Rural and suburban power companies need to protect small pole-mounted transformers and branch lines. We want an outdoor drop-out fuse cutout for them: a fuse on a pole that clears a fault, then swings down, so that a line worker can see from the ground which one has blown. The worker hangs, closes and opens it with a hook stick, always with the load off. It stays out in rain, ice and sun for decades, from -40 to +40 °C.

The maker is a line-hardware firm. It has presses, lathes, mills, welding and an assembly hall with a high-voltage bay. It buys from foundries, forges, moulders of plastic and rubber, potteries, makers of composite rod and tube, spring makers, extruders, platers, galvanisers and fastener dealers.

| Need | Target or limit |
|---|---|
| Volume | 20,000 a year |
| Rating | 12 kV, 50 Hz, 100 A; breaks 6.3 kA, to IEC 60282-2 |
| Withstand | 110 kV impulse, 42 kV power frequency |
| Live to earthed metal | at least 230 mm over surfaces, 120 mm through air |
| Fuse link (bought, standard) | button 19 mm, 1.2 to 3 mm thick; sheath 10 mm; tail 5 mm; steady pull at most 45 N |
| Line leads | two, bare 6.3 to 9 mm or with an M10 lug; each may pull 100 N |
| Pole bracket | level steel strap up to 8 mm thick, hole for an M12 bolt |
| Hook stick | prong 16 mm, up to 300 N; opens at 50 to 150 N; closes from 10 mm aside |
| Blown | hangs at least 120° from closed |
| Carton, inside | 520 x 410 x 120 mm, fuse closed |
| Mass | at most 9 kg |
| Factory cost | at most 45 euros without link |

---

### What loads the fuse

Three cases matter. The line worker puts up to 300 N on the hook stick. The leads pull 100 N at each terminal. On a large fault, gas blasts from the bottom of the tube and the tube recoils upward. I let the tube's top closure burst at about 15 MPa, an estimate still to be tested. With a 13 mm bore the recoil is then 133 mm² x 15 MPa = 2 kN for some milliseconds. This is the worst load on the hinge and the insulator.

### One post, held at its middle

Two posts on a steel base would also work, but they need four cemented joints and a long base. One post held at its waist needs two joints, and each half insulates one live end. That serves the cost.

A plain post would need 2 x 230 mm of surface, 33 mm for the waist and 76 mm for the end fittings: 569 mm, too long for the carton. Five sheds on each half add about 20 mm of path each. A half 200 mm long then gives about 300 mm, and the product is 510 mm high.

I compare porcelain with a 24 mm glass-epoxy rod under rubber sheds. The recoil acts 137 mm in front of the axis, so it bends the post with 274 N m. That puts about 200 MPa in the rod and would tilt the hinge 4° if it lasted. Porcelain with a 66.5 mm core sees 274 N m / 22 cm³ = 12 MPa at its grooved socket. It weighs about 4.1 kg, and the whole stays within 9 kg, so the rod's lightness isn't needed. An 80 mm core would add 1.6 kg and break the limit.

The hinge stands 126 mm in front of the axis. This leaves room for a lower terminal that rises clear of the sheds. Another 37 mm would fill the carton's depth and lengthen the recoil's lever.

A galvanised band and saddle grip the waist over 1.5 mm of EPDM, squeezed to 1.25 mm. The ears stand 10 mm apart to take up scatter in the fired porcelain. The arm holds the post 20° from upright, top outward, so that the freed tube falls by its own weight.

### Letting go when the link melts

The tube stands on a toggle, whose pin lies about 9 mm in front of the line from trunnions to upper contact. The contacts therefore try to fold it. The simplest lock is the link's own tail. But the lower fingers give an estimated 74 N at 19 mm and the latch 67 N at 9 mm, together 2.0 N m. On a lever of 35 mm the tail would bear nearly 60 N, too much for the link.

So a flipper on the trunnion shaft stands in front of a tooth on the lower ferrule. The tooth's face lies about 18° off an arc about the shaft, so the shaft takes most of its push and friction most of the rest. The tail is left with the flipper's spring: 1.13 N m / 30 mm = 38 N, and more if the tooth has little friction. When the link melts, the flipper turns 65°, pulls the tail out and frees the tooth. The toggle folds, and the contact bar sinks about 10 mm. That is more than the latch's 3.5 mm of follow and 3.1 mm ridge together.

### Catching the tube from the ground

One copper leaf could be both contact and spring, but copper relaxes when warm. I separate the jobs. A pivoted brass latch carries a silvered copper contact, and a stainless coil spring presses it: 18.2 N/mm x 8 mm x 37/80, or about 67 N. A fork on the latch, 34 mm wide at its mouth, takes an 8 mm fin on the tube from 13 mm aside.

At the bottom, trunnions with flats sit in keyholes. They pass the throats only while the carrier hangs. Beaks on the hinge bracket stand 0.5 mm above the toggle pin, so the recoil goes into the hinge before the latch can lift over its ridge.

### Current that avoids the pivots

Trunnions loose in 10.5 mm keyholes would burn if they carried current. Two phosphor-bronze fingers press on the toggle's cam instead, and a 25 mm² braid bridges the latch pin. They hang from a roof kept low for the air path, so they are short. At 2.5 mm thick they would be (2.5 / 2)³ = 1.95 times as stiff, so they are 2 mm; their 74 N is to be measured. At 100 A the fingers carry 100 / 26 = 3.8 A/mm², the braid 4.0 and the upper terminal 3.0 beside its bolt holes. Terminals are tinned copper, 3 mm thick.

### The tube and its cap

A 34 mm glass-epoxy tube surrounds a fibre liner that gives off gas in the arc. At the 30 mm spigots, 15 MPa gives a hoop stress of about 27 MPa. The ferrules are bonded and pinned. The cap clamps the link's button and has a 0.3 mm top that bursts.

### How 20,000 a year get made

- Brackets, hood, band and arm are stamped, bent at one thickness and galvanised. Separate copper strips carry the current, so all of these can be cheap steel.
- Ferrules, toggle and latch are investment cast in brass. Their teeth, cams and eyes would cost much milling from bar. Only bores, seats and threads are machined.
- Clamp jaws are forged, all four alike, with 3° draft.
- The porcelain is turned and fired, with no close fits. Its sockets are 8 mm deeper than the inserts reach, so a cementing jig can set the end faces true.
- Link, fasteners, lugs and braid are bought in standard sizes.

### Putting it together

The inserts are cemented first. The arm is welded to the saddle and galvanised, then saddle and band close over the liner. Lower terminal with its fingers, hinge bracket and plates go on the lower insert, then the bumper snaps in. The carrier is built apart: ferrules on the tube, toggle with spring, flipper and shaft, then link and cap, and hung in the hinge. The latch is built into its bracket and bolted on under the hood. Last come the line clamps, and the carrier is closed and tried.

### Check against the brief

- **Volume:** not shown; the processes suit it, but cycle times and tooling have to be worked out.
- **100 A, 6.3 kA:** heating and breaking to be tested.
- **110 kV and 42 kV:** to be tested. The shortest air path, from lower terminal to band, is about 170 mm. A post 40 mm shorter and a terminal roof 10 mm higher would leave 147 mm, which is short for 110 kV. The roof can't come much lower, as it clears the toggle's eye by about 3 mm with the fingers under it. IEC 60071-2 gives 160 mm for 95 kV and 220 mm for 125 kV, so 170 mm is doubtful; if impulse tests fail, toggle and roof must come lower.
- **Surface and air to earth:** met, about 300 and 170 mm for 230 and 120 mm.
- **Link:** 19 mm button, sheath and tail fit. The cap's nose is 3.5 mm long, so that it presses a 1.2 mm thick button while the head still stands 0.5 mm off the ferrule's rim; a 3 mm nose would leave no margin. This clamping is to be tested. The link has to reach about 525 mm from button to stud, with its turn round the stud; whether the standard links do is still to be checked. The pull is to be tested: 38 N from the spring alone, but more if the tooth has little friction.
- **Leads:** bare sizes fit, but a 6.3 mm lead is squeezed by only 0.3 mm, so its hold is to be tested. An M10 lug can't pass the bolt's square neck, which stands 3 mm above the terminal; it goes on the lower jaw, with the upper jaw left off. A 9 mm lead lies 11 mm behind the stud, so its upward pull of 100 N x 37 mm on the upper terminal's 20 x 3 mm neck gives 123 MPa, where half-hard copper bears about 180. At the rear washer, 64 mm from the lead, the hood's foot would see 214 MPa of its 235 even if it held alone; strength met.
- **Pole bracket:** met with an M12 x 30 bolt; arm, strap, washer and nut take 3 + 8 + 2.5 + 10.8 = 24.3 mm.
- **Hook stick:** the 16 mm prong enters a 19 mm eye and a 40 mm ring, and the fork catches from 13 mm aside, for 10 mm; met. Opening pull is estimated at 60 to 115 N; strength at 300 N and the pull are to be tested.
- **Hanging open:** met. The tube leans 24° as mounted and its centre of mass lies about 11° further forward, so it hangs near 180 - 35 = 145°, past 120°.
- **Carton:** met, 510 x 373 x 102 mm in 520 x 410 x 120 mm.
- **Mass:** met, 8.5 kg from the drawn volumes, for 9 kg.
- **Cost:** not costed; plain steel, one post and like jaws serve it, but suppliers' prices must show whether it keeps to 45 euros.
- **Weather:** decades outdoors aren't shown. The zinc's life beside copper has to be worked out, and the EPDM's grip at -40 °C and opening under ice tested.

Weak spots, to be settled before release:

- The full recoil would give about 400 MPa at the top edges of 2.5 mm hinge cheeks, in front of the plates, above the steel's 355 MPa yield. So the hinge bracket is 3.5 mm sheet, for about 205 N m x 13.8 mm / 9200 mm⁴ = 308 MPa. A 5 mm toggle pin would be bent with about 470 MPa; the 6 mm pin sees about 270 MPa. Soft 304 yields at about 210 MPa, so the pin must be ordered cold-worked. The pulse is short, but the breaking test must show whether they set.
- The recoil also tilts the post in its band, with 2 kN x 186 mm = 372 N m. Band, arm and weld have to be calculated for it.
- Closing needs an estimated 70 N when greased, but up to 250 N when the contacts run dry. A greasing interval must be set, or the latch's ramp made flatter.
- A small link's 12.5 mm button would rest on only 0.25 mm each side of the vent slot, so it needs a washer.
- The thin arcing horn is not for breaking load, so the instructions must say so.

design.py (build123d, millimetres) builds the pieces and their assembly, and ends with product, the parts list, where each made piece names the folder of its shop programs. Part 1 of 2:

FILE: design.py
"""Outdoor drop-out fuse cutout, 12 kV, 100 A. Side outlines are (u, z), with u forward from the insulator's axis."""
from math import asin, atan2, cos, degrees, hypot, radians, sin, sqrt, tan

from build123d import *


SIDE = Plane((0, 0, 0), x_dir=(0, -1, 0), z_dir=(-1, 0, 0))
UP = (Align.CENTER, Align.CENTER, Align.MIN)
DOWN = (Align.CENTER, Align.CENTER, Align.MAX)


def polar(r, angle, centre=(0, 0)):
    return centre[0] + r * cos(radians(angle)), centre[1] + r * sin(radians(angle))


def at(u, z, x=0):
    return Pos(x, -u, z)


# Standard parts
HEX = {3: (5.5, 2, 2.4), 5: (8, 3.5, 4.7), 6: (10, 4, 5.2), 8: (13, 5.3, 6.8), 10: (16, 6.4, 8.4), 12: (18, 7.5, 10.8)}  # across flats, head, nut
LOCK = {8: (8.1, 14.8, 2), 12: (12.2, 21.1, 2.5)}  # DIN 127 B: bore, outside, thickness
CONICAL = {5: (5.3, 11, 1.2), 10: (10.5, 23, 2.5)}  # DIN 6796, pressed flat, on the joints that carry current
CLEAR = {5: 5.5, 8: 9, 12: 14}
CUP_HEAD, NECK, NECK_L, NECK_HOLE, LINE_BOLT_L = (24, 5), 10, 6, 10.5, 35  # carriage bolt M10, DIN 603

# Insulator
HEIGHT = 510
POST_Z, POST_L, CORE_D = 38, 434, 66.5
SHED_D, SHED_PITCH, SHEDS, SHED_SLOPE, SHED_R = 96, 38, 5, 41, 2
FIRST_SHEDS = (16, 250)
WAIST_D, WAIST_H = 64, 33  # seat of the liner
SOCKET_D, SOCKET_H, GROOVES, GROOVE_W, GROOVE_DEPTH = 41, 48, (32, 14), 10, 3  # sanded and grooved to key the cement
INSERT_AF, INSERT_L = 32, 40  # the hexagon can't turn; the bed under it takes up the porcelain's scatter in the cementing jig
KEY_D, KEY_W, KEY_Z = 28, 5, (4, 13)  # grooves that key the cement
BOLT_U, BOLT_DEPTH, BOLT_HOLE = (-9.5, 9.5), 16, 8.4  # close holes keep latch and hinge in line
TOP_Z = POST_Z + POST_L + 0.5  # the upper insert's face

# Band and mounting arm
BAND_Z, BAND_H, SHEET_T, LINER_T = POST_Z + POST_L / 2, 32, 2, 1.5
EAR_X, EAR_BOLT_X, EAR_TURN = -54, -45.5, 72
EAR_GAP = 10  # take-up for the fired waist
TAIL_TURN, TAIL_FLAT, TAIL_LOW, SADDLE_PAST = 20, 22, 5, 36  # the band ends on the arm, behind the insulator
ARM_W, ARM_T, ARM_L, ARM_TILT, ARM_WEB, ARM_HOLE, ARM_Z = 36, 3, 75, 20, 10, 56, 278  # web uppermost, midway between the live ends

# Fuse carrier: (a, h) from the trunnions, along the leaning tube
HINGE_U, HINGE_Z, LEAN = 126, 19, 4  # the reach from the insulator
TUBE_A, TUBE_D, SPIGOT_D, ARC_D, BORE_D, BOND = 44, 34, 30, 16, 13, 0.1
MOUTH_H, MOUTH_D, STEP_L, LIP_L, LOWER_D, LOWER_L = 11, 14, 2.5, 5, 36, 31.5
UPPER_H, UPPER_D, UPPER_L, UPPER_SOCKET, SEAT_Z = 386, 39, 34, 16, 20
TUBE_H = MOUTH_H + LIP_L
TUBE_L = UPPER_H + UPPER_SOCKET - TUBE_H
SPIGOTS = (LOWER_L - LIP_L + 0.2, UPPER_SOCKET + 0.2)
PIN_ANGLE, PIN_D, PIN_L, LOWER_PIN_Z, UPPER_PIN_Z = 45, 3, 8, 9, 8  # ferrule pins
RING_D, RING_WIRE, RING_AT = 57, 8.5, (44, 18)
BAR_D, BAR_L, BAR_AT, HORN_W = 7, 23, (-39, 36.5), 8
FIN_A, FIN_H = -45.5, (12, 21)  # runs into the latch's guide
THREAD_D, THREAD_PITCH, THREAD_L, VENT = 27, 1.5, 11, (12, 24)
BUTTON_D, BUTTON_T, SHEATH_D, SHEATH_L, TAIL_D = 19, 3, 10, 140, 5  # button-head link, IEC 60282-2
CAP_L, CAP_HEAD, CAP_NOSE, CAP_RELIEF = 16.3, 3, (22, 3.5), (24.8, 2.5)  # the head stands off the rim so that a thin button is clamped too
CAP_BORE, CAP_SLOT = 10.5, 8  # the nose also clamps the 12.5 button of a small link
BURST_D, BURST_T, BURST_ROOM = 19, 0.3, 6  # the top bursts on a large fault
CAP_FLATS = 30  # for a spanner, before and behind

PIVOT, PIVOT_D, PIVOT_L, BOSS_R, BOSS_W, RIB_GAP, FOLD = (9, 30), 6, 45, 5.5, 23.4, 6, 35
RIB_A, RIB_W, FORK = PIVOT[0] + RIB_GAP, 7, (24, 34)
SHAFT_D, SHAFT_PLAY, KNURL_D, KNURL_Z = 10, 0.04, 10.08, (33, 40)
SHAFT_L, FLATS, FLATS_L = 46, 5, 5.5  # the ends stand out by 1 so that they bear on the whole cheek
BARREL_D, BARREL_L, BARREL_A, YOKE_R = 10, 36, 17, 8  # the barrel is parted for the flipper
WEDGE_A, WEDGE_W = 7, 24  # its ends are drawn in to lead it between the cheeks
CAM_R, CAM_REACH, CAM_ANGLE = 4, 20, 112  # high above the trunnions, so that the fingers push the toggle open
YOKE_H, WEB_W, POCKET_W, POCKET_R, PAD_A, PAD_DROP = 14, 8, 20, 9.5, -20, 10
EYE_AT, EYE_D, EYE_BORE = (-12, 33), 28, 19
COIL_WIRE, COIL_R, COIL_PITCH, COIL_LEGS, COIL_IN, COIL_OUT = 2.2, 7.4, 2.3, (13, 26), 94.5, 270
FLIPPER_W, FLIPPER_T, FLIPPER_R, FLIP = 19, 1.5, 8.5, 65  # narrow enough to pass between the fingers, armed or blown
FLIPPER_WEB, FLIPPER_END, FLIPPER_H, HEEL_L = (20, 33), 44.5, -COIL_R - COIL_WIRE / 2, 7
LIP_START, LIP_R, LIP_FLAT = 2.5, 3, 4.5  # the tail lies open over this lip, between two ears
TOOTH_PLAY, TOOTH_SLOPE, TOOTH_ARC = 0.2, 0.8, 10  # the slope helps the flipper off the tooth
CATCH_R, CATCH_ANGLE = hypot(FLIPPER_WEB[0], FLIPPER_H), degrees(atan2(FLIPPER_H, FLIPPER_WEB[0]))
COIL_FREE, COIL_TURN = FLIP + 15, 5 * 360 + COIL_OUT - COIL_IN
COIL_L = COIL_PITCH * COIL_TURN / 360

# Hinge
HINGE_W, HINGE_T = 44, 3.5  # thick enough for the recoil
HINGE_TOP, HINGE_FLOOR, BUS_T = 60.5, 14, 3
BOTTOM_Z = HINGE_FLOOR + HINGE_T + BUS_T  # the top of the lower terminal
HINGE_WEB, NOTCH_U, NOTCH_W = (-44, 100), 79, 24  # the web runs on in two gussets beside the flipper's way
KEYHOLE_D, THROAT, THROAT_WALLS, HANG, SWING = 10.5, 75, (-4.7, 3), 148, 171  # keyholes: the trunnions' flats pass only while the carrier hangs
BEAK_GAP, BEAK_L = 0.5, 10  # the beaks lie over the toggle pin and take the recoil
PLATE_L, PLATE_T, PLATE_R = 68, 5, 3  # spread the bolts' grip out to the cheeks
BUMPER_U, BUMPER_W = (PLATE_L / 2 + 1, NOTCH_U), 36  # stops the falling tube
STEM_U, STEM_D, STEM_HEAD, STEM_HOLE = 56, 6, (8, 4), 6.5
PAD_END, CLAMP_U, PAD_W = -89, -70, 28  # line terminals
CLAMP_L, CLAMP_T, CLAMP_DRAFT, LEADS, LEAD_U, LEAD_GRIP = 37, 9, 3, (7, 9), 11, 0.5  # parallel grooves for leads of 25 to 50 mm2
ROOF_Z, ROOF_W, LOWER_BUS_W = 72, 36, 30  # the strip lies flat between the hinge's bends
RISER_U, RISER_TURN, ROOF_END = 72.5, 81, 106  # leans away from the sheds
FINGER_T, BACKING_T, FINGER_R, FINGER_L, FINGER_GAP, FINGER_ROOT = 2, 1, 7.5, 25, 23, (1, 2.5)  # the gap runs through the bend
FLANGE_U, RIVET_U, RIVET_X = 92, 98.5, 11
FINGER_U = HINGE_U + polar(CAM_REACH, CAM_ANGLE - LEAN)[0] - CAM_R
FINGER_FREE, BACKING_FREE = -2.5, -4  # free, the bends are so many degrees more open: the fingers stand forward and the cam presses them back

# Upper bracket and latch
HOOD_W, HOOD_T, HOOD_SLOPE, HOOD_KNEE, HOOD_L, HOOD_U, HOOD_SHOULDER, FOOT_W = 28, 3, 30, 72, 41, (-44, 25), 35, 20
BRACKET_WEB, SPRING_U, LUG_U, BUS_END = (-44, 54), 43, 62, 70
BUS_Z = TOP_Z + SHEET_T + BUS_T
LATCH_U, LATCH_Z, LATCH_W, LATCH_PIN, LATCH_PIN_L, HUB_R = 80, 481, 13, 4, 32, 5
SLEEVE_D, SLEEVE_L = 7, 23  # cast on the latch, with wall enough to be reamed
SPRING_D, SPRING_WIRE, SPRING_L, SPRING_FREE, SPRING_COILS, TAIL_T, LIFT, SEAT_RIVET = 20, 2.5, 21.5, 29.5, 3.5, 6, 4.5, 6
CONTACT_T, FOOT_T, NOSE_L = 2, 4.5, 22.5
LEG_U, LEG_L, HEEL_T, LUG_DROP = 10, 15.5, 7, 9  # the contact's leg, from the bar
GUIDE_H, GUIDE_SLOT, GUIDE_MOUTH, GUIDE_FLARE, GUIDE_KNEE, GUIDE_T = (-26, -16), 10, 34, 30, -2, 4  # leads the carrier in and holds it sideways
OVERTRAVEL = 1.5  # then the fin meets the guide's root
RIDGE_TURN, RIDGE_FLAT, RAMP_TURN, RAMP_L, TOE_TURN, TOE_L = 50, 1.2, 10, 22, 12, 5  # the catch for the contact bar, and its lead-in
SEAT_FLAT, (RIDGE_COS, RIDGE_SIN) = (BAR_D / 2 - CONTACT_T) * tan(radians(RIDGE_TURN / 2)) + 0.03, polar(1, RIDGE_TURN)
RIDGE_U, RIDGE_H = SEAT_FLAT + 3 * CONTACT_T * RIDGE_SIN + RIDGE_FLAT * RIDGE_COS, 3 * CONTACT_T * (1 - RIDGE_COS) + RIDGE_FLAT * RIDGE_SIN
LUG_T, LUG_REACH, LUG_L, SHUNT_D = 2.5, 14, 20, 6.5
ARC_WIRE = 0.8
LATCH_HOLE, PIVOT_HOLE, FLIPPER_HOLE, SEAT_HOLE, RIVET_HOLE = 4.5, 6.3, 10.2, 6.2, 4.2  # the first two pass the pins' grooves

CARRIER = at(HINGE_U, HINGE_Z) * Rot(LEAN, 0, 0)
UPPER = CARRIER * at(TUBE_A, UPPER_H)
BAR, FIN = (UPPER * at(*BAR_AT)).position, (UPPER * at(FIN_A, FIN_H[0])).position
SEAT_U, SEAT_H = -BAR.Y - LATCH_U, BAR.Z - LATCH_Z  # the contact bar, from the latch's pin
FOOT_H, HEEL_U = SEAT_H + BAR_D / 2 + CONTACT_T, SEAT_U - LEG_U - CONTACT_T
TAIL_U, TAIL_H = SPRING_U - LATCH_U, BUS_Z + SPRING_L - LATCH_Z

# Bent strips: start of the middle line, heading, thickness, and flats with (turn, inside radius) between them
BAND_R, EAR_Y, EAR_R = (CORE_D + SHEET_T) / 2, (EAR_GAP + SHEET_T) / 2, 1.5 * SHEET_T
EAR_COS, EAR_SIN = polar(1, EAR_TURN)
EAR_FLAT = ((BAND_R + EAR_R) * EAR_COS - EAR_Y - EAR_R) / EAR_SIN
EAR_L = -EAR_X - (BAND_R + EAR_R) * EAR_SIN - EAR_FLAT * EAR_COS
TAIL_COS, TAIL_SIN = polar(1, TAIL_TURN)
TAIL_RUN = ((BAND_R + EAR_R) * TAIL_COS - EAR_R - (ARM_W + SHEET_T) / 2) / TAIL_SIN
BAND = ((EAR_X, -EAR_Y), 0, SHEET_T, [EAR_L, (-EAR_TURN, SHEET_T), EAR_FLAT, (EAR_TURN + 90 + TAIL_TURN, CORE_D / 2), TAIL_RUN, (-TAIL_TURN, SHEET_T), TAIL_FLAT])
SADDLE = ((EAR_X, EAR_Y), 0, SHEET_T, [EAR_L, (EAR_TURN, SHEET_T), EAR_FLAT, (-EAR_TURN - SADDLE_PAST, CORE_D / 2), 0])
TAIL_BOLT = Pos(ARM_W / 2 + SHEET_T, (BAND_R + EAR_R) * TAIL_SIN + TAIL_RUN * TAIL_COS + TAIL_FLAT / 2, -TAIL_LOW) * Rot(0, 90, 0)
ARM = Pos(0, sqrt((CORE_D / 2 + SHEET_T) ** 2 - (ARM_W / 2 - ARM_T) ** 2), ARM_Z) * Rot(180 - ARM_TILT, 0, 0)
ARM_EYE = ARM.inverse() * Pos(0, 0, BAND_Z) * TAIL_BOLT
LINER = (polar((WAIST_D + LINER_T) / 2, 186), 276, LINER_T, [0, (348, WAIST_D / 2), 0])
HOOD = ((HOOD_U[0], HOOD_T / 2), 0, HOOD_T, [HOOD_U[1] - HOOD_T - HOOD_U[0], (90, HOOD_T), HEIGHT - BUS_Z - 4 * HOOD_T, (-90, HOOD_T),
                                                    HOOD_KNEE - HOOD_U[1] - 2 * HOOD_T, (-HOOD_SLOPE, HOOD_T), HOOD_L])
RISER_COS, RISER_SIN = polar(1, RISER_TURN)
RISER_L = (ROOF_Z - BOTTOM_Z - 3 * BUS_T * (1 - RISER_COS)) / RISER_SIN
ROOF_L = ROOF_END - RISER_U - 3 * BUS_T * RISER_SIN - RISER_L * RISER_COS
LOWER_BUS = ((PAD_END, BOTTOM_Z - BUS_T / 2), 0, BUS_T, [RISER_U - PAD_END, (RISER_TURN, BUS_T), RISER_L, (-RISER_TURN, BUS_T), ROOF_L])
FLANGE_L = FINGER_U - FINGER_T - FINGER_R - FLANGE_U
FINGERS = ((FLANGE_U, -FINGER_T / 2), 0, FINGER_T, [FLANGE_L, (-90, FINGER_R), FINGER_L])
BACKING = ((FLANGE_U, -FINGER_T - BACKING_T / 2), 0, BACKING_T, [FLANGE_L, (-90, FINGER_R - BACKING_T), FINGER_L])
CONTACT = ((-LEG_U - CONTACT_T / 2, -LEG_L), 90, CONTACT_T, [LEG_L + BAR_D / 2 - CONTACT_T, (-90, CONTACT_T), LEG_U - CONTACT_T + SEAT_FLAT, (-RIDGE_TURN, CONTACT_T),
                                                             RIDGE_FLAT, (RIDGE_TURN + RAMP_TURN, CONTACT_T), RAMP_L, (TOE_TURN, CONTACT_T), TOE_L])
LIP = ((FLIPPER_WEB[1], FLIPPER_H - FLIPPER_T / 2), 0, FLIPPER_T, [LIP_START, (90, LIP_R), LIP_FLAT])

# Cheeks of the channels: corners (u, z, radius) from one end of the bend round to the other, z from the web's outer face
HOOD_UNDER = HEIGHT - HOOD_T - TOP_Z
HOOD_CORNER = (HOOD_KNEE + HOOD_T * tan(radians(HOOD_SLOPE / 2)), HOOD_UNDER)
HOOD_NOSE = polar(HOOD_L + 0.5, -HOOD_SLOPE, HOOD_CORNER)
BRACKET_CHEEK = [(BRACKET_WEB[0], 4), (BRACKET_WEB[0], 13, 3), (HOOD_U[1] + 3, HOOD_UNDER, 6), (*HOOD_CORNER, 6), (*HOOD_NOSE, 1.5), (HOOD_NOSE[0], 0, 3),
                 (LUG_U + 8, 0, 4), (LUG_U - 3, 5, 4), (BRACKET_WEB[1], 5), (BRACKET_WEB[1], 4)]
HOOK_Z, CHEEK_H = HINGE_Z - HINGE_FLOOR, HINGE_TOP - HINGE_FLOOR
HOOK, PIN_LEAN = (HINGE_U, HOOK_Z), degrees(atan2(PIVOT[1], PIVOT[0])) - LEAN
KEYHOLE = (HINGE_U, HOOK_Z + (KEYHOLE_D - SHAFT_D) / 2)
BEAK = [polar(along, PIN_LEAN - 90, polar(hypot(*PIVOT) + PIVOT_D / 2 + BEAK_GAP, PIN_LEAN, HOOK)) for along in (BEAK_L, -5.2)]
REAR_WALL, FRONT_WALL = ([polar(along, THROAT, polar(side, THROAT - 90, HOOK)) for along in ends] for side, ends in zip(THROAT_WALLS, ((20, 0), (0, 7))))
HINGE_CHEEK = [(HINGE_WEB[0], 7), (HINGE_WEB[0], 18, 4), (28, 18, 8), (55, 28, 20), (NOTCH_U, 28, 12), (HINGE_WEB[1], CHEEK_H, 8), (BEAK[0][0], CHEEK_H, 7),
               (*BEAK[0], 2), (*BEAK[1], 2), (BEAK[1][0], HOOK_Z + 27.5, 2), (*REAR_WALL[0], 8), REAR_WALL[1], FRONT_WALL[0], (*FRONT_WALL[1], 1.5),
               (HINGE_U + 14, HOOK_Z + 7.5, 3), (HINGE_U + 14, HOOK_Z - 12, 11), (HINGE_U, HOOK_Z - 12, 6), (HINGE_U - 13, -HINGE_FLOOR, 6),
               (HINGE_WEB[1] + 4, -HINGE_FLOOR, 5), (HINGE_WEB[1] + 4, 9, 1.5), (HINGE_WEB[1], 9, 1.5), (HINGE_WEB[1], 7)]
NOTCH = [(HINGE_W / 2 - 2 * HINGE_T, HINGE_WEB[1]), (NOTCH_W / 2, NOTCH_U, 2)]
ARM_TOP, ARM_FOOT = (polar(ARM_Z - BAND_Z - end * (BAND_H / 2 - 1), 90 - ARM_TILT) for end in (1, -1))  # the edge that is welded to the saddle
ARM_CHEEK = [(ARM_WEB, 6), (ARM_WEB, ARM_TOP[1]), ARM_TOP, ARM_FOOT, (ARM_L, 16, 3), (ARM_L, 6)]
HEEL = [polar(along, FLIP - 90, polar(POCKET_R, FLIP + 180)) for along in (0, HEEL_L)]  # meets the pocket's back when flipped
BEND_H = FLIPPER_H + FLIPPER_T
FLIPPER_CHEEK = [(u, h - FLIPPER_H + FLIPPER_T, *r) for u, h, *r in [
    (FLIPPER_WEB[1], BEND_H), (FLIPPER_END, BEND_H, 2), (FLIPPER_END, 1, 3), (6, FLIPPER_R, 10), (-FLIPPER_R, FLIPPER_R, 8), (-FLIPPER_R, -3.5, 5),
    (*HEEL[0], 3), (*HEEL[1], 1.5), (FLIPPER_WEB[0] - 4, BEND_H, 4), (FLIPPER_WEB[0], BEND_H)]]
ARC_HORN = [(36, 4.6, -4), (31, 4, 0), (-2, 1.8, 0), (-2, -1.8, 0), (31, -4, 0), (36, -4.6, -4)]  # the legs end above the cap so that the tube can drop
ARC_BEND = 1.8


def outline(corners):
    """A face through corners (x, y) or (x, y, radius)."""
    with BuildSketch() as face:
        Polygon(*[c[:2] for c in corners], align=None)
        for x, y, *r in corners:
            if r:
                fillet(face.vertices().sort_by_distance((x, y))[0], r[0])
    return face.sketch


def mirrored(half):
    return half + [(-x, *rest) for x, *rest in reversed(half)]


def section(start, heading, t, run):
    """The side section of a bent strip."""
    with BuildSketch() as face:
        with BuildLine():
            ends = []
            for side in (t / 2, -t / 2):
                here, way = polar(side, heading + 90, start), heading
                ends.append(here)
                for step in run:
                    if isinstance(step, tuple):
                        turn, hand = step[0], 1 if step[0] > 0 else -1
                        r = step[1] + t / 2 - hand * side
                        centre = polar(r, way + 90 * hand, here)
                        middle, to = (polar(r, way - 90 * hand + part * turn, centre) for part in (0.5, 1))
                        ThreePointArc(here, middle, to)
                        here, way = to, way + turn
                    elif step:
                        Line(here, here := polar(step, way, here))
                ends.append(here)
            Line(ends[0], ends[2])
            Line(ends[1], ends[3])
        make_face()
    return face.sketch


def channel(width, t, web, cheek):
    """A web on z = 0 with two cheeks bent up at a radius of one thickness."""
    with BuildPart() as part:
        with BuildSketch(Plane.XZ.offset(web[0])):
            add(section((t / 2 - width / 2, 2 * t), -90, t, [0, (90, t), width - 4 * t, (90, t), 0]))
        extrude(amount=web[1] - web[0], dir=(0, -1, 0))
        with BuildSketch(SIDE.offset(width / 2 - t / 2), SIDE.offset(t / 2 - width / 2)):
            add(outline(cheek))
        extrude(amount=t / 2, both=True)
    return part.part


def slab(face, width):
    """A side outline, spread evenly across x."""
    return extrude(SIDE * face, amount=width / 2, both=True, mode=Mode.PRIVATE)


def ring(bore, outside, length):
    with BuildPart() as part:
        Cylinder(outside / 2, length, align=UP)
        Hole(bore / 2)
    return part.part


def turned(corners):
    with BuildPart() as part:
        with BuildSketch(Plane.XZ):
            add(outline(corners))
        revolve(axis=Axis.Z)
    return part.part


def pin_seat(z, d):
    """On a ferrule's back, with z pointing out."""
    return Rot(0, 0, PIN_ANGLE) * Pos(d / 2, 0, z) * Rot(0, 90, 0)


# ---- Insulator and mounting
SOCKET = [(0, SOCKET_H), (SOCKET_D / 2, SOCKET_H, 2), *[(SOCKET_D / 2 + out, z + up * GROOVE_W / 2, 3) for z in GROOVES for out, up in ((0, 1), (GROOVE_DEPTH, 0), (0, -1))], (SOCKET_D / 2, 0)]


def make_insulator():
    core, tip = CORE_D / 2, SHED_D / 2 + SHED_R * (1 / tan(radians(SHED_SLOPE / 2)) - 1)
    rise = (tip - core) * tan(radians(SHED_SLOPE))
    lower, upper = ([c for z in range(first, first + SHEDS * SHED_PITCH, SHED_PITCH) for c in ((core, z, 1), (tip, z, SHED_R), (core, z + rise, 3))] for first in FIRST_SHEDS)
    low, high = (POST_L - WAIST_H) / 2, (POST_L + WAIST_H) / 2
    waist = [(core, low - 0.5), (WAIST_D / 2, low), (WAIST_D / 2, high), (core, high + 0.5)]
    foot = [*SOCKET, (core, 0, 1)]
    return turned(foot + lower + waist + upper + [(r, POST_L - z, *fil) for r, z, *fil in reversed(foot)])


def make_insert(proud, drilled=True):
    with BuildPart() as part:
        with BuildSketch():
            RegularPolygon(INSERT_AF / 2, 6, major_radius=False)
        extrude(amount=INSERT_L + proud)
        with Locations(*[(0, 0, z) for z in KEY_Z]):
            add(ring(KEY_D, SOCKET_D, KEY_W), mode=Mode.SUBTRACT)
        if drilled:
            with Locations(*[(u, 0, INSERT_L + proud) for u in BOLT_U]):
                Hole(4, BOLT_DEPTH)
                Hole(3.4, BOLT_DEPTH + 4)
    return part.part


UPPER_PROUD, LOWER_PROUD = TOP_Z - POST_Z - POST_L, POST_Z - BOTTOM_Z - PLATE_T


def make_upper_insert():
    return make_insert(UPPER_PROUD)


def make_lower_insert():
    return make_insert(LOWER_PROUD)


def make_cement():
    with BuildPart() as part:
        add(turned([(r, INSERT_L - z, *fil) for r, z, *fil in [*SOCKET, (0, 0)]]))
        add(make_insert(0, drilled=False), mode=Mode.SUBTRACT)
    return part.part


EAR_BOLT = Pos(EAR_BOLT_X, -EAR_Y - SHEET_T / 2, 0) * Rot(90, 0, 0)


def strap(strip, *bolts):
    with BuildPart() as part:
        with BuildSketch():
            add(section(*strip))
        extrude(amount=BAND_H / 2, both=True)
        for bolt in bolts:
            with Locations(bolt):
                Hole(CLEAR[8] / 2, EAR_GAP + 2 * SHEET_T)
    return part.part


def make_band():
    return strap(BAND, EAR_BOLT, TAIL_BOLT)


def make_saddle():
    return strap(SADDLE, EAR_BOLT)


def make_band_liner():
    return strap(LINER)


def make_mounting_arm():
    with BuildPart() as part:
        add(channel(ARM_W, ARM_T, (ARM_WEB, ARM_L), ARM_CHEEK))
        with Locations(at(ARM_HOLE, 0)):
            Hole(CLEAR[12] / 2)  # M12 to the pole's bracket, which goes between the arm and the washer
        with Locations(ARM_EYE):
            Hole(CLEAR[8] / 2, ARM_W / 2)
    return part.part


# ---- Upper end
def make_upper_bracket():
    with BuildPart() as part:
        add(channel(HOOD_W, SHEET_T, BRACKET_WEB, BRACKET_CHEEK))
        with Locations(*[at(u, 0) for u in BOLT_U]):
            Hole(BOLT_HOLE / 2)
        with Locations(at(SPRING_U, 0)):
            Hole(SEAT_HOLE / 2)
        with Locations(at(LATCH_U, LATCH_Z - TOP_Z) * Rot(0, 90, 0)):
            Hole(LATCH_HOLE / 2)
    return part.part


def make_hood():
    with BuildPart() as part:
        add(slab(section(*HOOD), HOOD_W))
        with BuildSketch():
            add(outline(mirrored([(FOOT_W / 2, -HOOD_U[0], 3), (FOOT_W / 2, -HOOD_SHOULDER, 1.5), (HOOD_W / 2, -HOOD_SHOULDER, 1.5), (HOOD_W / 2, -HINGE_U)])))
        extrude(amount=HEIGHT - BUS_Z, dir=(0, 0, 1), mode=Mode.INTERSECT)
        with Locations(*[at(u, 0) for u in BOLT_U]):
            Hole(CLEAR[8] / 2)
    return part.part


UPPER_BUS = [(PAD_W / 2, PAD_END, 4), (PAD_W / 2, CLAMP_U + 17, 4), (FOOT_W / 2, CLAMP_U + 24, 4), (FOOT_W / 2, BUS_END, 4)]
UPPER_BUS_HOLES = [*[(u, CLEAR[8]) for u in BOLT_U], (SPRING_U, SEAT_HOLE), (LUG_U, CLEAR[5])]


def make_upper_terminal():
    with BuildPart() as part:
        with BuildSketch():
            add(outline(mirrored([(x, -u, r) for x, u, r in UPPER_BUS])))
            for u, d in UPPER_BUS_HOLES:
                with Locations((0, -u)):
                    Circle(d / 2, mode=Mode.SUBTRACT)
        extrude(amount=BUS_T, dir=(0, 0, 1))
        with Locations(at(CLAMP_U, 0)):
            Box(NECK_HOLE, NECK_HOLE, BUS_T, align=UP, mode=Mode.SUBTRACT)  # holds the M10 line stud by its neck
    return part.part


def make_line_clamp(drilled=True):
    """One of two like jaws, grooved face on z = 0."""
    with BuildPart() as part:
        with BuildSketch():
            RectangleRounded(PAD_W, CLAMP_L, 3)
        extrude(amount=CLAMP_T, taper=CLAMP_DRAFT)
        fillet(part.edges().group_by(Axis.Z)[-1], 1.5)
        for side, d in zip((1, -1), LEADS):
            with Locations(at(side * LEAD_U, -LEAD_GRIP) * Rot(0, 90, 0)):
                Hole(d / 2)
        if drilled:
            Box(NECK_HOLE, NECK_HOLE, CLAMP_T, align=UP, mode=Mode.SUBTRACT)
    return part.part


GUIDE_ROOT, GUIDE_TIP = BAR.Y - FIN.Y - OVERTRAVEL, GUIDE_KNEE + (GUIDE_MOUTH - GUIDE_SLOT) / 2 / tan(radians(GUIDE_FLARE))
GUIDE_INSIDE = [(GUIDE_SLOT / 2, GUIDE_ROOT, 0.8), (GUIDE_SLOT / 2, GUIDE_KNEE, 6), (GUIDE_MOUTH / 2, GUIDE_TIP)]
GUIDE_OUTSIDE = [(UPPER_D / 2, GUIDE_TIP - 1.5, 1), (GUIDE_SLOT / 2 + GUIDE_T, GUIDE_KNEE - 2, 6), (GUIDE_SLOT / 2 + GUIDE_T, HEEL_U - HEEL_T - SEAT_U, 2)]


def guide_level(half):
    """An outline (x, u) from the contact bar, over the height of the latch's guide."""
    face = at(SEAT_U, SEAT_H + GUIDE_H[0]) * outline(mirrored([(x, -u, *r) for x, u, *r in half]))
    return extrude(face, amount=GUIDE_H[1] - GUIDE_H[0], dir=(0, 0, 1), mode=Mode.PRIVATE)


def make_latch(drilled=True):
    top, back, heel = FOOT_H + FOOT_T, TAIL_U - SPRING_D / 2, HEEL_U - HEEL_T
    seat, peg = SPRING_D / 2 + 0.5, SPRING_L - 0.6 * SEAT_RIVET + TAIL_U * sin(radians(LIFT))
    with BuildPart() as part:
        add(slab(outline([
            (back, TAIL_H), (back, TAIL_H + TAIL_T), (TAIL_U + 14, TAIL_H + TAIL_T, 6), (SEAT_U - 6, top + 5.5, 3), (SEAT_U + 1, top, 3), (SEAT_U + NOSE_L, top, 1),
            (SEAT_U + NOSE_L, FOOT_H), (HEEL_U, FOOT_H, 1), (HEEL_U, SEAT_H + GUIDE_H[0]), (heel, SEAT_H + GUIDE_H[0]),
            (heel, FOOT_H + 7, 1), (8, -HUB_R, 10), (-4, -HUB_R, 5), (TAIL_U + 13, TAIL_H, 3)]), LATCH_W))
        add(guide_level(GUIDE_INSIDE + GUIDE_OUTSIDE))
        with Locations(at(TAIL_U, TAIL_H)):
            add(turned([(0, -peg), (3.5, -peg), (SPRING_D / 2 - SPRING_WIRE - 1, 0, 0.8), (seat, 0), (seat, TAIL_T - 1), (0, TAIL_T - 1)]))  # the peg guides the spring and stops the lift
        with Locations(Rot(0, 90, 0)):
            Cylinder(SLEEVE_D / 2, SLEEVE_L)
        if drilled:
            with Locations(Rot(0, 90, 0)):
                Hole(LATCH_PIN / 2)
            with Locations(at(SEAT_U + RIDGE_U, top)):
                Hole(1.5, FOOT_T)
            with Locations(at(HEEL_U, SEAT_H - LUG_DROP) * Rot(90, 0, 0)):
                Hole(CLEAR[5] / 2, HEEL_T)
    return part.part


def make_upper_contact():
    with BuildPart() as part:
        add(slab(section(*CONTACT), LATCH_W))
        with Locations(at(0, -LUG_DROP) * Rot(90, 0, 0)):
            Hole(CLEAR[5] / 2)
    return part.part


def make_latch_spring():
    return ring(SPRING_D - 2 * SPRING_WIRE, SPRING_D, SPRING_L)


def make_arcing_horn():
    with BuildPart() as part:
        with BuildLine() as path:
            FilletPolyline(*[(x, -u, z) for u, x, z in ARC_HORN], radius=ARC_BEND)
        with BuildSketch(path.wire() ^ 0):
            Circle(ARC_WIRE / 2)
        sweep(path=path.wire())
    return part.part


# ---- Hinge end
def make_hinge_bracket():
    with BuildPart() as part:
        add(channel(HINGE_W, HINGE_T, HINGE_WEB, HINGE_CHEEK))
        with BuildSketch():
            add(outline(mirrored([(x, -u, *r) for x, u, *r in NOTCH])))
        extrude(amount=HINGE_T, both=True, mode=Mode.SUBTRACT)
        with Locations(at(*KEYHOLE) * Rot(0, 90, 0)):
            Hole(KEYHOLE_D / 2)
        with Locations(*[at(u, 0) for u in BOLT_U]):
            Hole(BOLT_HOLE / 2)
        with Locations(at(STEM_U, 0)):
            Hole(STEM_HOLE / 2)
    return part.part


def make_hinge_plate():
    with BuildPart() as part:
        Box(LOWER_BUS_W, PLATE_L, PLATE_T, align=UP)
        fillet(part.edges().filter_by(Axis.Z), PLATE_R)
        with Locations(*[at(u, 0) for u in BOLT_U]):
            Hole(CLEAR[8] / 2)
    return part.part


def make_bumper():
    """Its underside lies flat on the mouth of the swung-out tube."""
    grip, (head, nose), (down, back) = HINGE_T + BUS_T, STEM_HEAD, polar(1, SWING + LEAN)
    under = [(u - STEM_U, HOOK_Z + (MOUTH_H - (u - HINGE_U) * back) / down) for u in BUMPER_U]
    with BuildPart() as part:
        add(slab(outline([*under, *[(u, 0) for u, _ in reversed(under)]]), BUMPER_W))
        fillet(part.edges().filter_by(Axis.Z), 2)
        add(turned([(0, 0), (STEM_D / 2, 0), (STEM_D / 2, grip), (head / 2, grip), (head / 2, grip + 1), (STEM_D / 2 - 1, grip + nose), (0, grip + nose)]))
    return part.part


LOWER_BUS_HOLES = [*UPPER_BUS_HOLES[:2], (STEM_U, STEM_HOLE)]
SHOULDER = [(LOWER_BUS_W / 2, 9, 3), (ROOF_W / 2, 13, 3)]  # up the riser
RISER = Plane(at(*polar(1.5 * BUS_T, RISER_TURN - 90, (RISER_U, BOTTOM_Z + BUS_T))).position, x_dir=(1, 0, 0), z_dir=(0, -RISER_SIN, -RISER_COS))


def make_lower_terminal():
    with BuildPart() as part:
        add(slab(section(*LOWER_BUS), ROOF_W))
        with BuildSketch(RISER):
            add(outline(mirrored([(LOWER_BUS_W / 2, -ROOF_Z), *SHOULDER, (ROOF_W / 2, ROOF_Z)])))
        extrude(amount=2 * HINGE_U, both=True, mode=Mode.INTERSECT)
        for u, d in LOWER_BUS_HOLES:
            with Locations(at(u, BOTTOM_Z)):
                Hole(d / 2)
        with Locations(*[at(RIVET_U, ROOF_Z, x) for x in (-RIVET_X, RIVET_X)]):
            Hole(RIVET_HOLE / 2, BUS_T)
        with Locations(at(CLAMP_U, BOTTOM_Z)):
            Box(NECK_HOLE, NECK_HOLE, BUS_T, align=DOWN, mode=Mode.SUBTRACT)  # holds the M10 line stud by its neck
    return part.part


def make_fork(strip):
    with BuildPart() as part:
        add(slab(section(*strip), ROOF_W))
        with BuildSketch():
            add(outline(mirrored([(FINGER_GAP / 2, -HINGE_U), (FINGER_GAP / 2, FINGER_ROOT[0] - FLANGE_U - FLANGE_L, FINGER_ROOT[1])])))
        extrude(amount=ROOF_Z, both=True, mode=Mode.SUBTRACT)
        with Locations(*[at(RIVET_U, 0, x) for x in (-RIVET_X, RIVET_X)]):
            Hole(RIVET_HOLE / 2)
    return part.part


def make_lower_contact():
    return make_fork(FINGERS)


def make_backing_spring():
    return make_fork(BACKING)


# ---- Fuse carrier
TUBE_PINS = (LOWER_PIN_Z - LIP_L, TUBE_L - UPPER_SOCKET + UPPER_PIN_Z)
TUBE_PIN_HOLE, TUBE_PIN_DEPTH = 3.3, 5.2  # the pins are tight in the ferrules only, and the bond fills the play


def make_fuse_tube():
    low, high = SPIGOTS[0], TUBE_L - SPIGOTS[1]
    with BuildPart() as part:
        add(turned([(ARC_D / 2, 0), (SPIGOT_D / 2, 0), (SPIGOT_D / 2, low), (TUBE_D / 2, low), (TUBE_D / 2, high), (SPIGOT_D / 2, high), (SPIGOT_D / 2, TUBE_L), (ARC_D / 2, TUBE_L)]))
        with Locations(*[pin_seat(z, SPIGOT_D) for z in TUBE_PINS]):
            Hole(TUBE_PIN_HOLE / 2, TUBE_PIN_DEPTH)
    return part.part


def make_arc_liner():
    return ring(BORE_D, ARC_D - 0.1, TUBE_L)


def make_upper_ferrule(stock=0):
    with BuildPart() as part:
        Cylinder(UPPER_D / 2, UPPER_L, align=UP)
        with Locations(at(*RING_AT) * Rot(0, 90, 0)):
            Torus((RING_D - RING_WIRE) / 2, RING_WIRE / 2)
        fillet(part.edges(Select.NEW), 1.5)
        add(slab(outline([(0, 6), (0, 31), (-23, 31, 6), (BAR_AT[0] + 3, BAR_AT[1] - 0.5), (BAR_AT[0] - 1, BAR_AT[1]), (BAR_AT[0] - 1, FIN_H[1] + 4, 3),
                          (FIN_A, FIN_H[1], 2), (FIN_A, FIN_H[0]), (-23, 6, 6)]), HORN_W))
        fillet(part.edges(Select.NEW), 2)
        with Locations(at(*BAR_AT) * Rot(0, 90, 0)):
            Cylinder(BAR_D / 2, BAR_L)
        Cylinder(SPIGOT_D / 2 + BOND - stock, UPPER_SOCKET - stock, align=UP, mode=Mode.SUBTRACT)
        with Locations((0, 0, UPPER_L)):
            Cylinder((THREAD_D - THREAD_PITCH) / 2 - stock, UPPER_L - SEAT_Z - stock, align=DOWN, mode=Mode.SUBTRACT)
        with BuildSketch():
            SlotOverall(VENT[1], VENT[0])  # passes the link's sheath, and gas round its button to the cap
        extrude(amount=UPPER_L, mode=Mode.SUBTRACT)
        if not stock:
            with Locations((0, 0, UPPER_L)):
                Hole(THREAD_D / 2, THREAD_L)
            with Locations(pin_seat(UPPER_PIN_Z, UPPER_D)):
                Hole(PIN_D / 2, PIN_L)
    return part.part


NECK_Z = CAP_L - CAP_HEAD - CAP_RELIEF[1]
CAP_SIDE = [(CAP_NOSE[0] / 2, 0), (CAP_NOSE[0] / 2, CAP_NOSE[1]), (THREAD_D / 2 - 1, CAP_NOSE[1]), (THREAD_D / 2, CAP_NOSE[1] + 1), (THREAD_D / 2, NECK_Z),
            (CAP_RELIEF[0] / 2, NECK_Z), (CAP_RELIEF[0] / 2, CAP_L - CAP_HEAD), (TUBE_D / 2, CAP_L - CAP_HEAD), (TUBE_D / 2, CAP_L)]


def make_cap():
    top = CAP_L - BURST_T
    with BuildPart() as part:
        add(turned([(0, top), (BURST_D / 2, top), (BURST_D / 2, top - BURST_ROOM), (CAP_BORE / 2, top - BURST_ROOM), (CAP_BORE / 2, 0), *CAP_SIDE, (0, CAP_L)]))
        Box(THREAD_D, CAP_SLOT, CAP_NOSE[1] - 0.5, align=UP, mode=Mode.SUBTRACT)
        Box(2 * TUBE_D, CAP_FLATS, CAP_L, align=UP, mode=Mode.INTERSECT)
    return part.part


FERRULE_PIVOT, RIB_TOP = (PIVOT[0] - TUBE_A, PIVOT[1] - MOUTH_H), MOUTH_H + LOWER_L


def make_lower_ferrule(stock=0):
    tip, arm = polar(CATCH_R - TOOTH_PLAY - TOOTH_SLOPE, CATCH_ANGLE - TOOTH_ARC), BOSS_R + 1
    tooth = [(RIB_A, RIB_TOP), (RIB_A, tip[1], 1), (*tip, 0.5), (FLIPPER_WEB[0] - TOOTH_PLAY, FLIPPER_H), (FLIPPER_WEB[0] + 6, FLIPPER_H), (33, MOUTH_H), (33, RIB_TOP)]
    (a, h), root = FERRULE_PIVOT, -LOWER_D / 2
    with BuildPart() as part:
        add(slab(outline([(0, h - arm), (0, LOWER_L - 2), (root, LOWER_L - 2, 10), (a - arm, h + arm - 1, arm - 0.5), (a - arm, h - arm, arm - 0.5)]), FORK[1]))
        Box(FORK[0], 2 * TUBE_A, 2 * LOWER_L, mode=Mode.SUBTRACT)
        add(turned([(0, 0), (TUBE_D / 2, 0), (TUBE_D / 2, STEP_L, 0.6), (LOWER_D / 2, STEP_L), (LOWER_D / 2, LOWER_L), (0, LOWER_L)]))
        fillet(part.edges(Select.NEW), 0.6)
        with Locations(at(-TUBE_A, -MOUTH_H)):
            add(slab(outline(tooth), RIB_W))
        fillet(part.edges(Select.NEW).filter_by(Axis.Z).sort_by(SortBy.LENGTH)[-2:], 2)
        with Locations((0, 0, LOWER_L)):
            Hole(SPIGOT_D / 2 + BOND - stock, LOWER_L - LIP_L - stock)
            Hole(MOUTH_D / 2)
        if not stock:
            with Locations(at(*FERRULE_PIVOT) * Rot(0, 90, 0)):
                Hole(PIVOT_HOLE / 2)
            with Locations(pin_seat(LOWER_PIN_Z, LOWER_D)):
                Hole(PIN_D / 2, PIN_L)
    return part.part


def make_toggle(drilled=True):
    knee = polar(RIB_GAP, FOLD, PIVOT)
    horn = [polar(along, FOLD + 90, knee) for along in (4, 12)]  # meets the ferrule's rib when folded
    with BuildPart() as part:
        with BuildSketch(SIDE):
            Circle(YOKE_R)
            add(outline([(-YOKE_R, 0), (YOKE_R, 0), (YOKE_R, YOKE_H, 2), (-YOKE_R, YOKE_H)]))
            SlotCenterPoint(polar(CAM_REACH / 2, CAM_ANGLE), (0, 0), 2 * CAM_R)  # the cam
            SlotCenterPoint(polar(BARREL_A / 2, LEAN), (0, 0), BARREL_D)  # the barrel
        extrude(amount=BARREL_L / 2, both=True)
        with BuildSketch():
            add(outline(mirrored([(BARREL_L / 2, EYE_D), (BARREL_L / 2, -WEDGE_A), (WEDGE_W / 2, -BARREL_A - BARREL_D / 2)])))
        extrude(amount=EYE_D, both=True, mode=Mode.INTERSECT)
        add(slab(outline([(PAD_A, -PAD_DROP, 3), (0, -PAD_DROP), (RIB_A, POCKET_R), (RIB_A, YOKE_H, 1), (PAD_A, YOKE_H, 3)]), POCKET_W))
        with BuildSketch(SIDE):
            add(outline([(RIB_A, POCKET_R), (RIB_A, 18), (PIVOT[0] + BOSS_R - 1, PIVOT[1]), horn[0], (*horn[1], 2), (EYE_AT[0], EYE_AT[1] + EYE_D / 2 - 1), (EYE_AT[0] - 4, POCKET_R)]))
            with Locations(EYE_AT):
                Circle(EYE_D / 2)
                Circle(EYE_BORE / 2, mode=Mode.SUBTRACT)
        extrude(amount=WEB_W / 2, both=True)
        with Locations(at(*PIVOT) * Rot(0, 90, 0)):
            Cylinder(BOSS_R, BOSS_W)
        fillet(part.edges(Select.NEW), 1)
        add(spring_pocket(), mode=Mode.SUBTRACT)
        if drilled:
            for centre, d in (((0, 0), SHAFT_D), (PIVOT, PIVOT_D)):
                with Locations(at(*centre) * Rot(0, 90, 0)):
                    Hole(d / 2)
            with Locations(at(PAD_A, 0) * Rot(-90, 0, 0)):
                Hole(3, -POCKET_R - PAD_A)
    return part.part


def spring_pocket():
    return slab(outline([(-POCKET_R, -40), (30, -40), (30, POCKET_R), (-POCKET_R, POCKET_R, 2)]), POCKET_W)


SHAFT_R = (SHAFT_D - SHAFT_PLAY) / 2
SHAFT_SIDE = [(0, 0), (SHAFT_R - 0.4, 0), (SHAFT_R, 0.4), (SHAFT_R, KNURL_Z[0] - 0.5), *[(KNURL_D / 2, z) for z in KNURL_Z], (SHAFT_R, KNURL_Z[1] + 0.5),
              (SHAFT_R, SHAFT_L - 0.4), (SHAFT_R - 0.4, SHAFT_L), (0, SHAFT_L)]  # the raised band is knurled


def make_trunnion_shaft():
    with BuildPart() as part:
        add(turned(SHAFT_SIDE))
        with Locations(*[(side * (FLATS + SHAFT_D) / 2, 0, z) for side in (-1, 1) for z in (0, SHAFT_L - FLATS_L)]):
            Box(SHAFT_D, SHAFT_D, FLATS_L, align=UP, mode=Mode.SUBTRACT)
    return part.part


def make_flipper():
    with BuildPart() as part:
        with Locations((0, 0, FLIPPER_H - FLIPPER_T)):
            add(channel(FLIPPER_W, FLIPPER_T, FLIPPER_WEB, FLIPPER_CHEEK))
        add(slab(section(*LIP), FLIPPER_W - 4 * FLIPPER_T))
        with Locations(Rot(0, 90, 0)):
            Hole(FLIPPER_HOLE / 2)
    return part.part


COIL_TIPS = [(*polar(COIL_LEGS[0], COIL_IN - 90, polar(COIL_R, COIL_IN)), -COIL_L / 2), (*polar(COIL_LEGS[1], COIL_OUT + 90, polar(COIL_R, COIL_OUT)), COIL_L / 2)]


def make_flipper_spring():
    with BuildPart() as part:
        with Locations((0, 0, -COIL_L / 2 - COIL_WIRE / 2)):
            add(ring(2 * COIL_R - COIL_WIRE, 2 * COIL_R + COIL_WIRE, COIL_L + COIL_WIRE))
        for tip, way, length in zip(COIL_TIPS, (COIL_IN + 90, COIL_OUT - 90), COIL_LEGS):
            with BuildSketch(Plane(tip, z_dir=(*polar(1, way), 0))):
                Circle(COIL_WIRE / 2 - 0.01)
            extrude(amount=length)
    return part.part


# ---- Bought parts
def hexagon(d, height):
    flats = HEX[d][0]
    corner, edge = flats / sqrt(3), 0.06 * flats
    with BuildPart() as part:
        with BuildSketch():
            RegularPolygon(corner, 6)
        extrude(amount=height)
        add(turned([(0, 0), (flats / 2 - 0.05, 0), (corner + 0.05, edge), (corner + 0.05, height - edge), (flats / 2 - 0.05, height), (0, height)]), mode=Mode.INTERSECT)
    return part.part


def dowel(d, length):
    c = d / 10
    return turned([(0, 0), (d / 2 - c, 0), (d / 2, c), (d / 2, length - c), (d / 2 - c, length), (0, length)])


def make_bolt(d, length):
    c = min(0.6, 0.12 * d)
    return hexagon(d, HEX[d][1]) + turned([(0, 0), (0, -length), (d / 2 - c, -length), (d / 2, c - length), (d / 2, 0)])


def make_nut(d):
    return hexagon(d, HEX[d][2]) - Cylinder(d / 2, 3 * d)


def make_stud():
    return turned([(0, 0), (0, -25), (2.4, -25), (3, -24.4), (3, 0)])


def make_flange_nut():
    return hexagon(6, 6) + turned([(0, 0), (7.1, 0), (7.1, 1.1), (4.5, 2.2), (0, 2.2)]) - Cylinder(3, 18)


def make_spring_washer(d):
    return ring(*LOCK[d]) - Pos(d / 2, 0, 0) * Rot(30, 0, 0) * Box(d, 0.4, d)


def dome(d, height):
    r = (d * d / 4 + height * height) / (2 * height)
    return Pos(0, 0, height - r) * Sphere(r) & Box(d + 1, d + 1, height + 1, align=UP)


def make_carriage_bolt():
    shank = turned([(0, 0), (0, -LINE_BOLT_L), (NECK / 2 - 0.9, -LINE_BOLT_L), (NECK / 2, 0.9 - LINE_BOLT_L), (NECK / 2, -NECK_L), (NECK / 2 - 1, 0)])
    return dome(*CUP_HEAD) + Box(NECK, NECK, NECK_L, align=DOWN) + shank


def make_rivet(d, grip):
    head = dome(1.75 * d, 0.6 * d)
    return Cylinder(d / 2, grip, align=DOWN) + head + Pos(0, 0, -grip) * Rot(180, 0, 0) * head


def make_grooved_pin():
    return Cylinder(PIN_D / 2, PIN_L, align=DOWN) + dome(5.2, 1.8)


def make_lug():
    with BuildPart() as part:
        with BuildSketch():
            SlotCenterPoint((0, LUG_REACH / 2), (0, 0), 12)
        extrude(amount=LUG_T)
        Hole(2.65)
        with Locations((0, LUG_REACH, 0)):
            Cylinder(5, LUG_L, align=UP)
        with Locations((0, LUG_REACH, LUG_L)):
            Hole(3.5, 12)
    return part.part


def make_fuse_link():
    return turned([(0, BUTTON_T), (BUTTON_D / 2, BUTTON_T), (BUTTON_D / 2, 0), (4, 0), (4, -8), (SHEATH_D / 2, -8), (SHEATH_D / 2, -SHEATH_L), (0, -SHEATH_L)])


def make_tail_end():
    return turned([(3.1, 0, 2), (8, 0, 2), (8, TAIL_D, 2), (3.1, TAIL_D, 2)])


def point(place):
    return list(place.position)


def way(place):
    return list(place.z_axis.direction)

if __name__ == "__main__":
    FLIP_OVER, ALONG_X, BACKWARD = Rot(180, 0, 0), Rot(0, 90, 0), Rot(-90, 0, 0)
    top_socket, bottom_socket = Pos(0, 0, POST_Z + POST_L - INSERT_L) * Rot(0, 0, 90), Pos(0, 0, POST_Z + INSERT_L) * Rot(180, 0, 90)
    waist = Pos(0, 0, BAND_Z)
    band_bolts = [waist * EAR_BOLT, waist * TAIL_BOLT * Pos(0, 0, -SHEET_T - ARM_T) * FLIP_OVER]
    band_nuts = [bolt * Pos(0, 0, -grip) * FLIP_OVER for bolt, grip in zip(band_bolts, (EAR_GAP + 2 * SHEET_T, SHEET_T + ARM_T))]
    pole = ARM * at(ARM_HOLE, 0) * FLIP_OVER
    pads = [at(CLAMP_U, z) for z in (BUS_Z, BOTTOM_Z)]
    latch = at(LATCH_U, LATCH_Z)
    foot = latch * at(SEAT_U + RIDGE_U, FOOT_H + FOOT_T)
    lugs = [at(LUG_U, BUS_Z - BUS_T) * FLIP_OVER, latch * at(HEEL_U - HEEL_T, SEAT_H - LUG_DROP) * BACKWARD * Rot(0, 0, 180)]
    lug_bolts = [lug * Pos(0, 0, -grip) * FLIP_OVER for lug, grip in zip(lugs, (BUS_T, HEEL_T + CONTACT_T))]
    roof = Pos(0, 0, ROOF_Z - BUS_T)
    lower, tube = CARRIER * at(TUBE_A, MOUTH_H), CARRIER * at(TUBE_A, TUBE_H)
    coil, stud = CARRIER * SIDE.location, CARRIER * at(PAD_A, 0) * BACKWARD
    bolt_seats = [*[at(u, BUS_Z + HOOD_T) for u in BOLT_U], *[at(u, HINGE_FLOOR - PLATE_T) * FLIP_OVER for u in BOLT_U]]
    cement, clamp, lug, grooved_pin, rivet = make_cement(), make_line_clamp(), make_lug(), make_grooved_pin(), make_rivet(4, BUS_T + FINGER_T + BACKING_T)
    bolt8, long_bolt8, bolt10, plate = make_bolt(8, 20), make_bolt(8, 30), make_carriage_bolt(), make_hinge_plate()
    nut, washer = {d: make_nut(d) for d in HEX}, {**{d: make_spring_washer(d) for d in LOCK}, **{d: ring(*size) for d, size in CONICAL.items()}}

    assembly = Compound(children=[
        Pos(0, 0, POST_Z) * make_insulator(),  # Insulator-1
        top_socket * make_upper_insert(),  # Upper insert-1
        bottom_socket * make_lower_insert(),  # Lower insert-1
        *[place * cement for place in (top_socket, bottom_socket)],  # Cement
        waist * make_band_liner(),  # Band liner-1
        waist * make_band(),  # Band-1
        waist * make_saddle(),  # Saddle-1
        ARM * make_mounting_arm(),  # Mounting arm-1
        *[place * Pos(0, 0, LOCK[8][2]) * long_bolt8 for place in bolt_seats[2:]],  # Hinge bolt
        *[place * bolt8 for place in (*[seat * Pos(0, 0, LOCK[8][2]) for seat in bolt_seats[:2]], band_bolts[1])],  # Bolt M8
        band_bolts[0] * long_bolt8,  # Ear bolt-1
        *[place * washer[8] for place in bolt_seats + band_nuts],  # Spring washer M8
        *[place * Pos(0, 0, LOCK[8][2]) * nut[8] for place in band_nuts],  # Nut M8
        pole * Pos(0, 0, -ARM_T) * FLIP_OVER * make_bolt(12, 30),  # Mounting bolt-1
        pole * washer[12],  # Spring washer M12-1
        pole * Pos(0, 0, LOCK[12][2]) * nut[12],  # Nut M12-1
        Pos(0, 0, TOP_Z) * make_upper_bracket(),  # Upper bracket-1
        Pos(0, 0, BUS_Z - BUS_T) * make_upper_terminal(),  # Upper terminal-1
        Pos(0, 0, BUS_Z) * make_hood(),  # Hood-1
        at(SPRING_U, BUS_Z) * make_rivet(SEAT_RIVET, SHEET_T + BUS_T),  # Seat rivet-1
        at(SPRING_U, BUS_Z) * make_latch_spring(),  # Latch spring-1
        latch * make_latch(),  # Latch-1
        latch * Pos(-LATCH_PIN_L / 2, 0, 0) * ALONG_X * dowel(LATCH_PIN, LATCH_PIN_L),  # Latch pin-1
        Pos(BAR) * make_upper_contact(),  # Upper contact-1
        foot * Pos(0, 0, 16.36 - FOOT_T - RIDGE_H) * make_bolt(3, 16),  # Backing screw-1
        foot * Pos(0, 0, ARC_WIRE / 2) * make_arcing_horn(),  # Arcing horn-1
        foot * Pos(0, 0, ARC_WIRE) * nut[3],  # Nut M3-1
        *[place * lug for place in lugs],  # Shunt lug
        lug_bolts[0] * make_bolt(5, 16),  # Lug bolt-1
        lug_bolts[1] * make_bolt(5, 20),  # Contact bolt-1
        *[place * Pos(0, 0, LUG_T) * washer[5] for place in lugs],  # Spring washer M5
        *[place * Pos(0, 0, LUG_T + CONICAL[5][2]) * nut[5] for place in lugs],  # Nut M5
        *[place * Pos(0, 0, CLAMP_T) * Rot(0, turn, 0) * clamp for turn in (180, 0) for place in pads],  # Line clamp
        *[place * Pos(0, 0, -BUS_T) * FLIP_OVER * bolt10 for place in pads],  # Line bolt
        *[place * Pos(0, 0, 2 * CLAMP_T) * washer[10] for place in pads],  # Spring washer M10
        *[place * Pos(0, 0, 2 * CLAMP_T + CONICAL[10][2]) * nut[10] for place in pads],  # Nut M10
        Pos(0, 0, HINGE_FLOOR) * make_hinge_bracket(),  # Hinge bracket-1
        *[Pos(0, 0, z) * plate for z in (BOTTOM_Z, HINGE_FLOOR - PLATE_T)],  # Hinge plate
        at(STEM_U, HINGE_FLOOR) * make_bumper(),  # Bumper-1
        make_lower_terminal(),  # Lower terminal-1
        roof * make_lower_contact(),  # Lower contact-1
        roof * make_backing_spring(),  # Backing spring-1
        *[at(RIVET_U, ROOF_Z, x) * rivet for x in (-RIVET_X, RIVET_X)],  # Contact rivet
        tube * make_fuse_tube(),  # Fuse tube-1
        tube * make_arc_liner(),  # Arc liner-1
        UPPER * make_upper_ferrule(),  # Upper ferrule-1
        lower * make_lower_ferrule(),  # Lower ferrule-1
        *[place * grooved_pin for place in (lower * pin_seat(LOWER_PIN_Z, LOWER_D), UPPER * pin_seat(UPPER_PIN_Z, UPPER_D))],  # Ferrule pin
        UPPER * Pos(0, 0, SEAT_Z) * make_fuse_link(),  # Fuse link-1
        UPPER * Pos(0, 0, SEAT_Z + BUTTON_T) * make_cap(),  # Cap-1
        CARRIER * make_toggle(),  # Toggle-1
        CARRIER * at(*PIVOT, -PIVOT_L / 2) * ALONG_X * dowel(PIVOT_D, PIVOT_L),  # Toggle pin-1
        Pos(-SHAFT_L / 2, -HINGE_U, HINGE_Z) * Rot(-THROAT - HANG, 0, 0) * ALONG_X * make_trunnion_shaft(),  # Trunnion shaft-1
        CARRIER * make_flipper(),  # Flipper-1
        coil * make_flipper_spring(),  # Flipper spring-1
        stud * Pos(0, 0, 15) * make_stud(),  # Tail stud-1
        stud * make_tail_end(),  # Tail end-1
        stud * Pos(0, 0, TAIL_D) * make_flange_nut(),  # Tail nut-1
    ])

    X, Y, Z = [1, 0, 0], [0, 1, 0], [0, 0, 1]
    NX, NY, NZ = [-1, 0, 0], [0, -1, 0], [0, 0, -1]
    AXIS, INWARD = way(CARRIER), way(CARRIER * FLIP_OVER)
    OVER = degrees(OVERTRAVEL / (FIN.Z - HINGE_Z - (BAR.Y + HINGE_U) * (LATCH_Z - FIN.Z) / SEAT_U))
    lip_front, under = FLIPPER_WEB[1] + LIP_START + LIP_R + FLIPPER_T + TAIL_D / 2, FLIPPER_H - FLIPPER_T - TAIL_D / 2
    tail_end = (SPRING_D / 2 - TAIL_U, TAIL_H + TAIL_T)
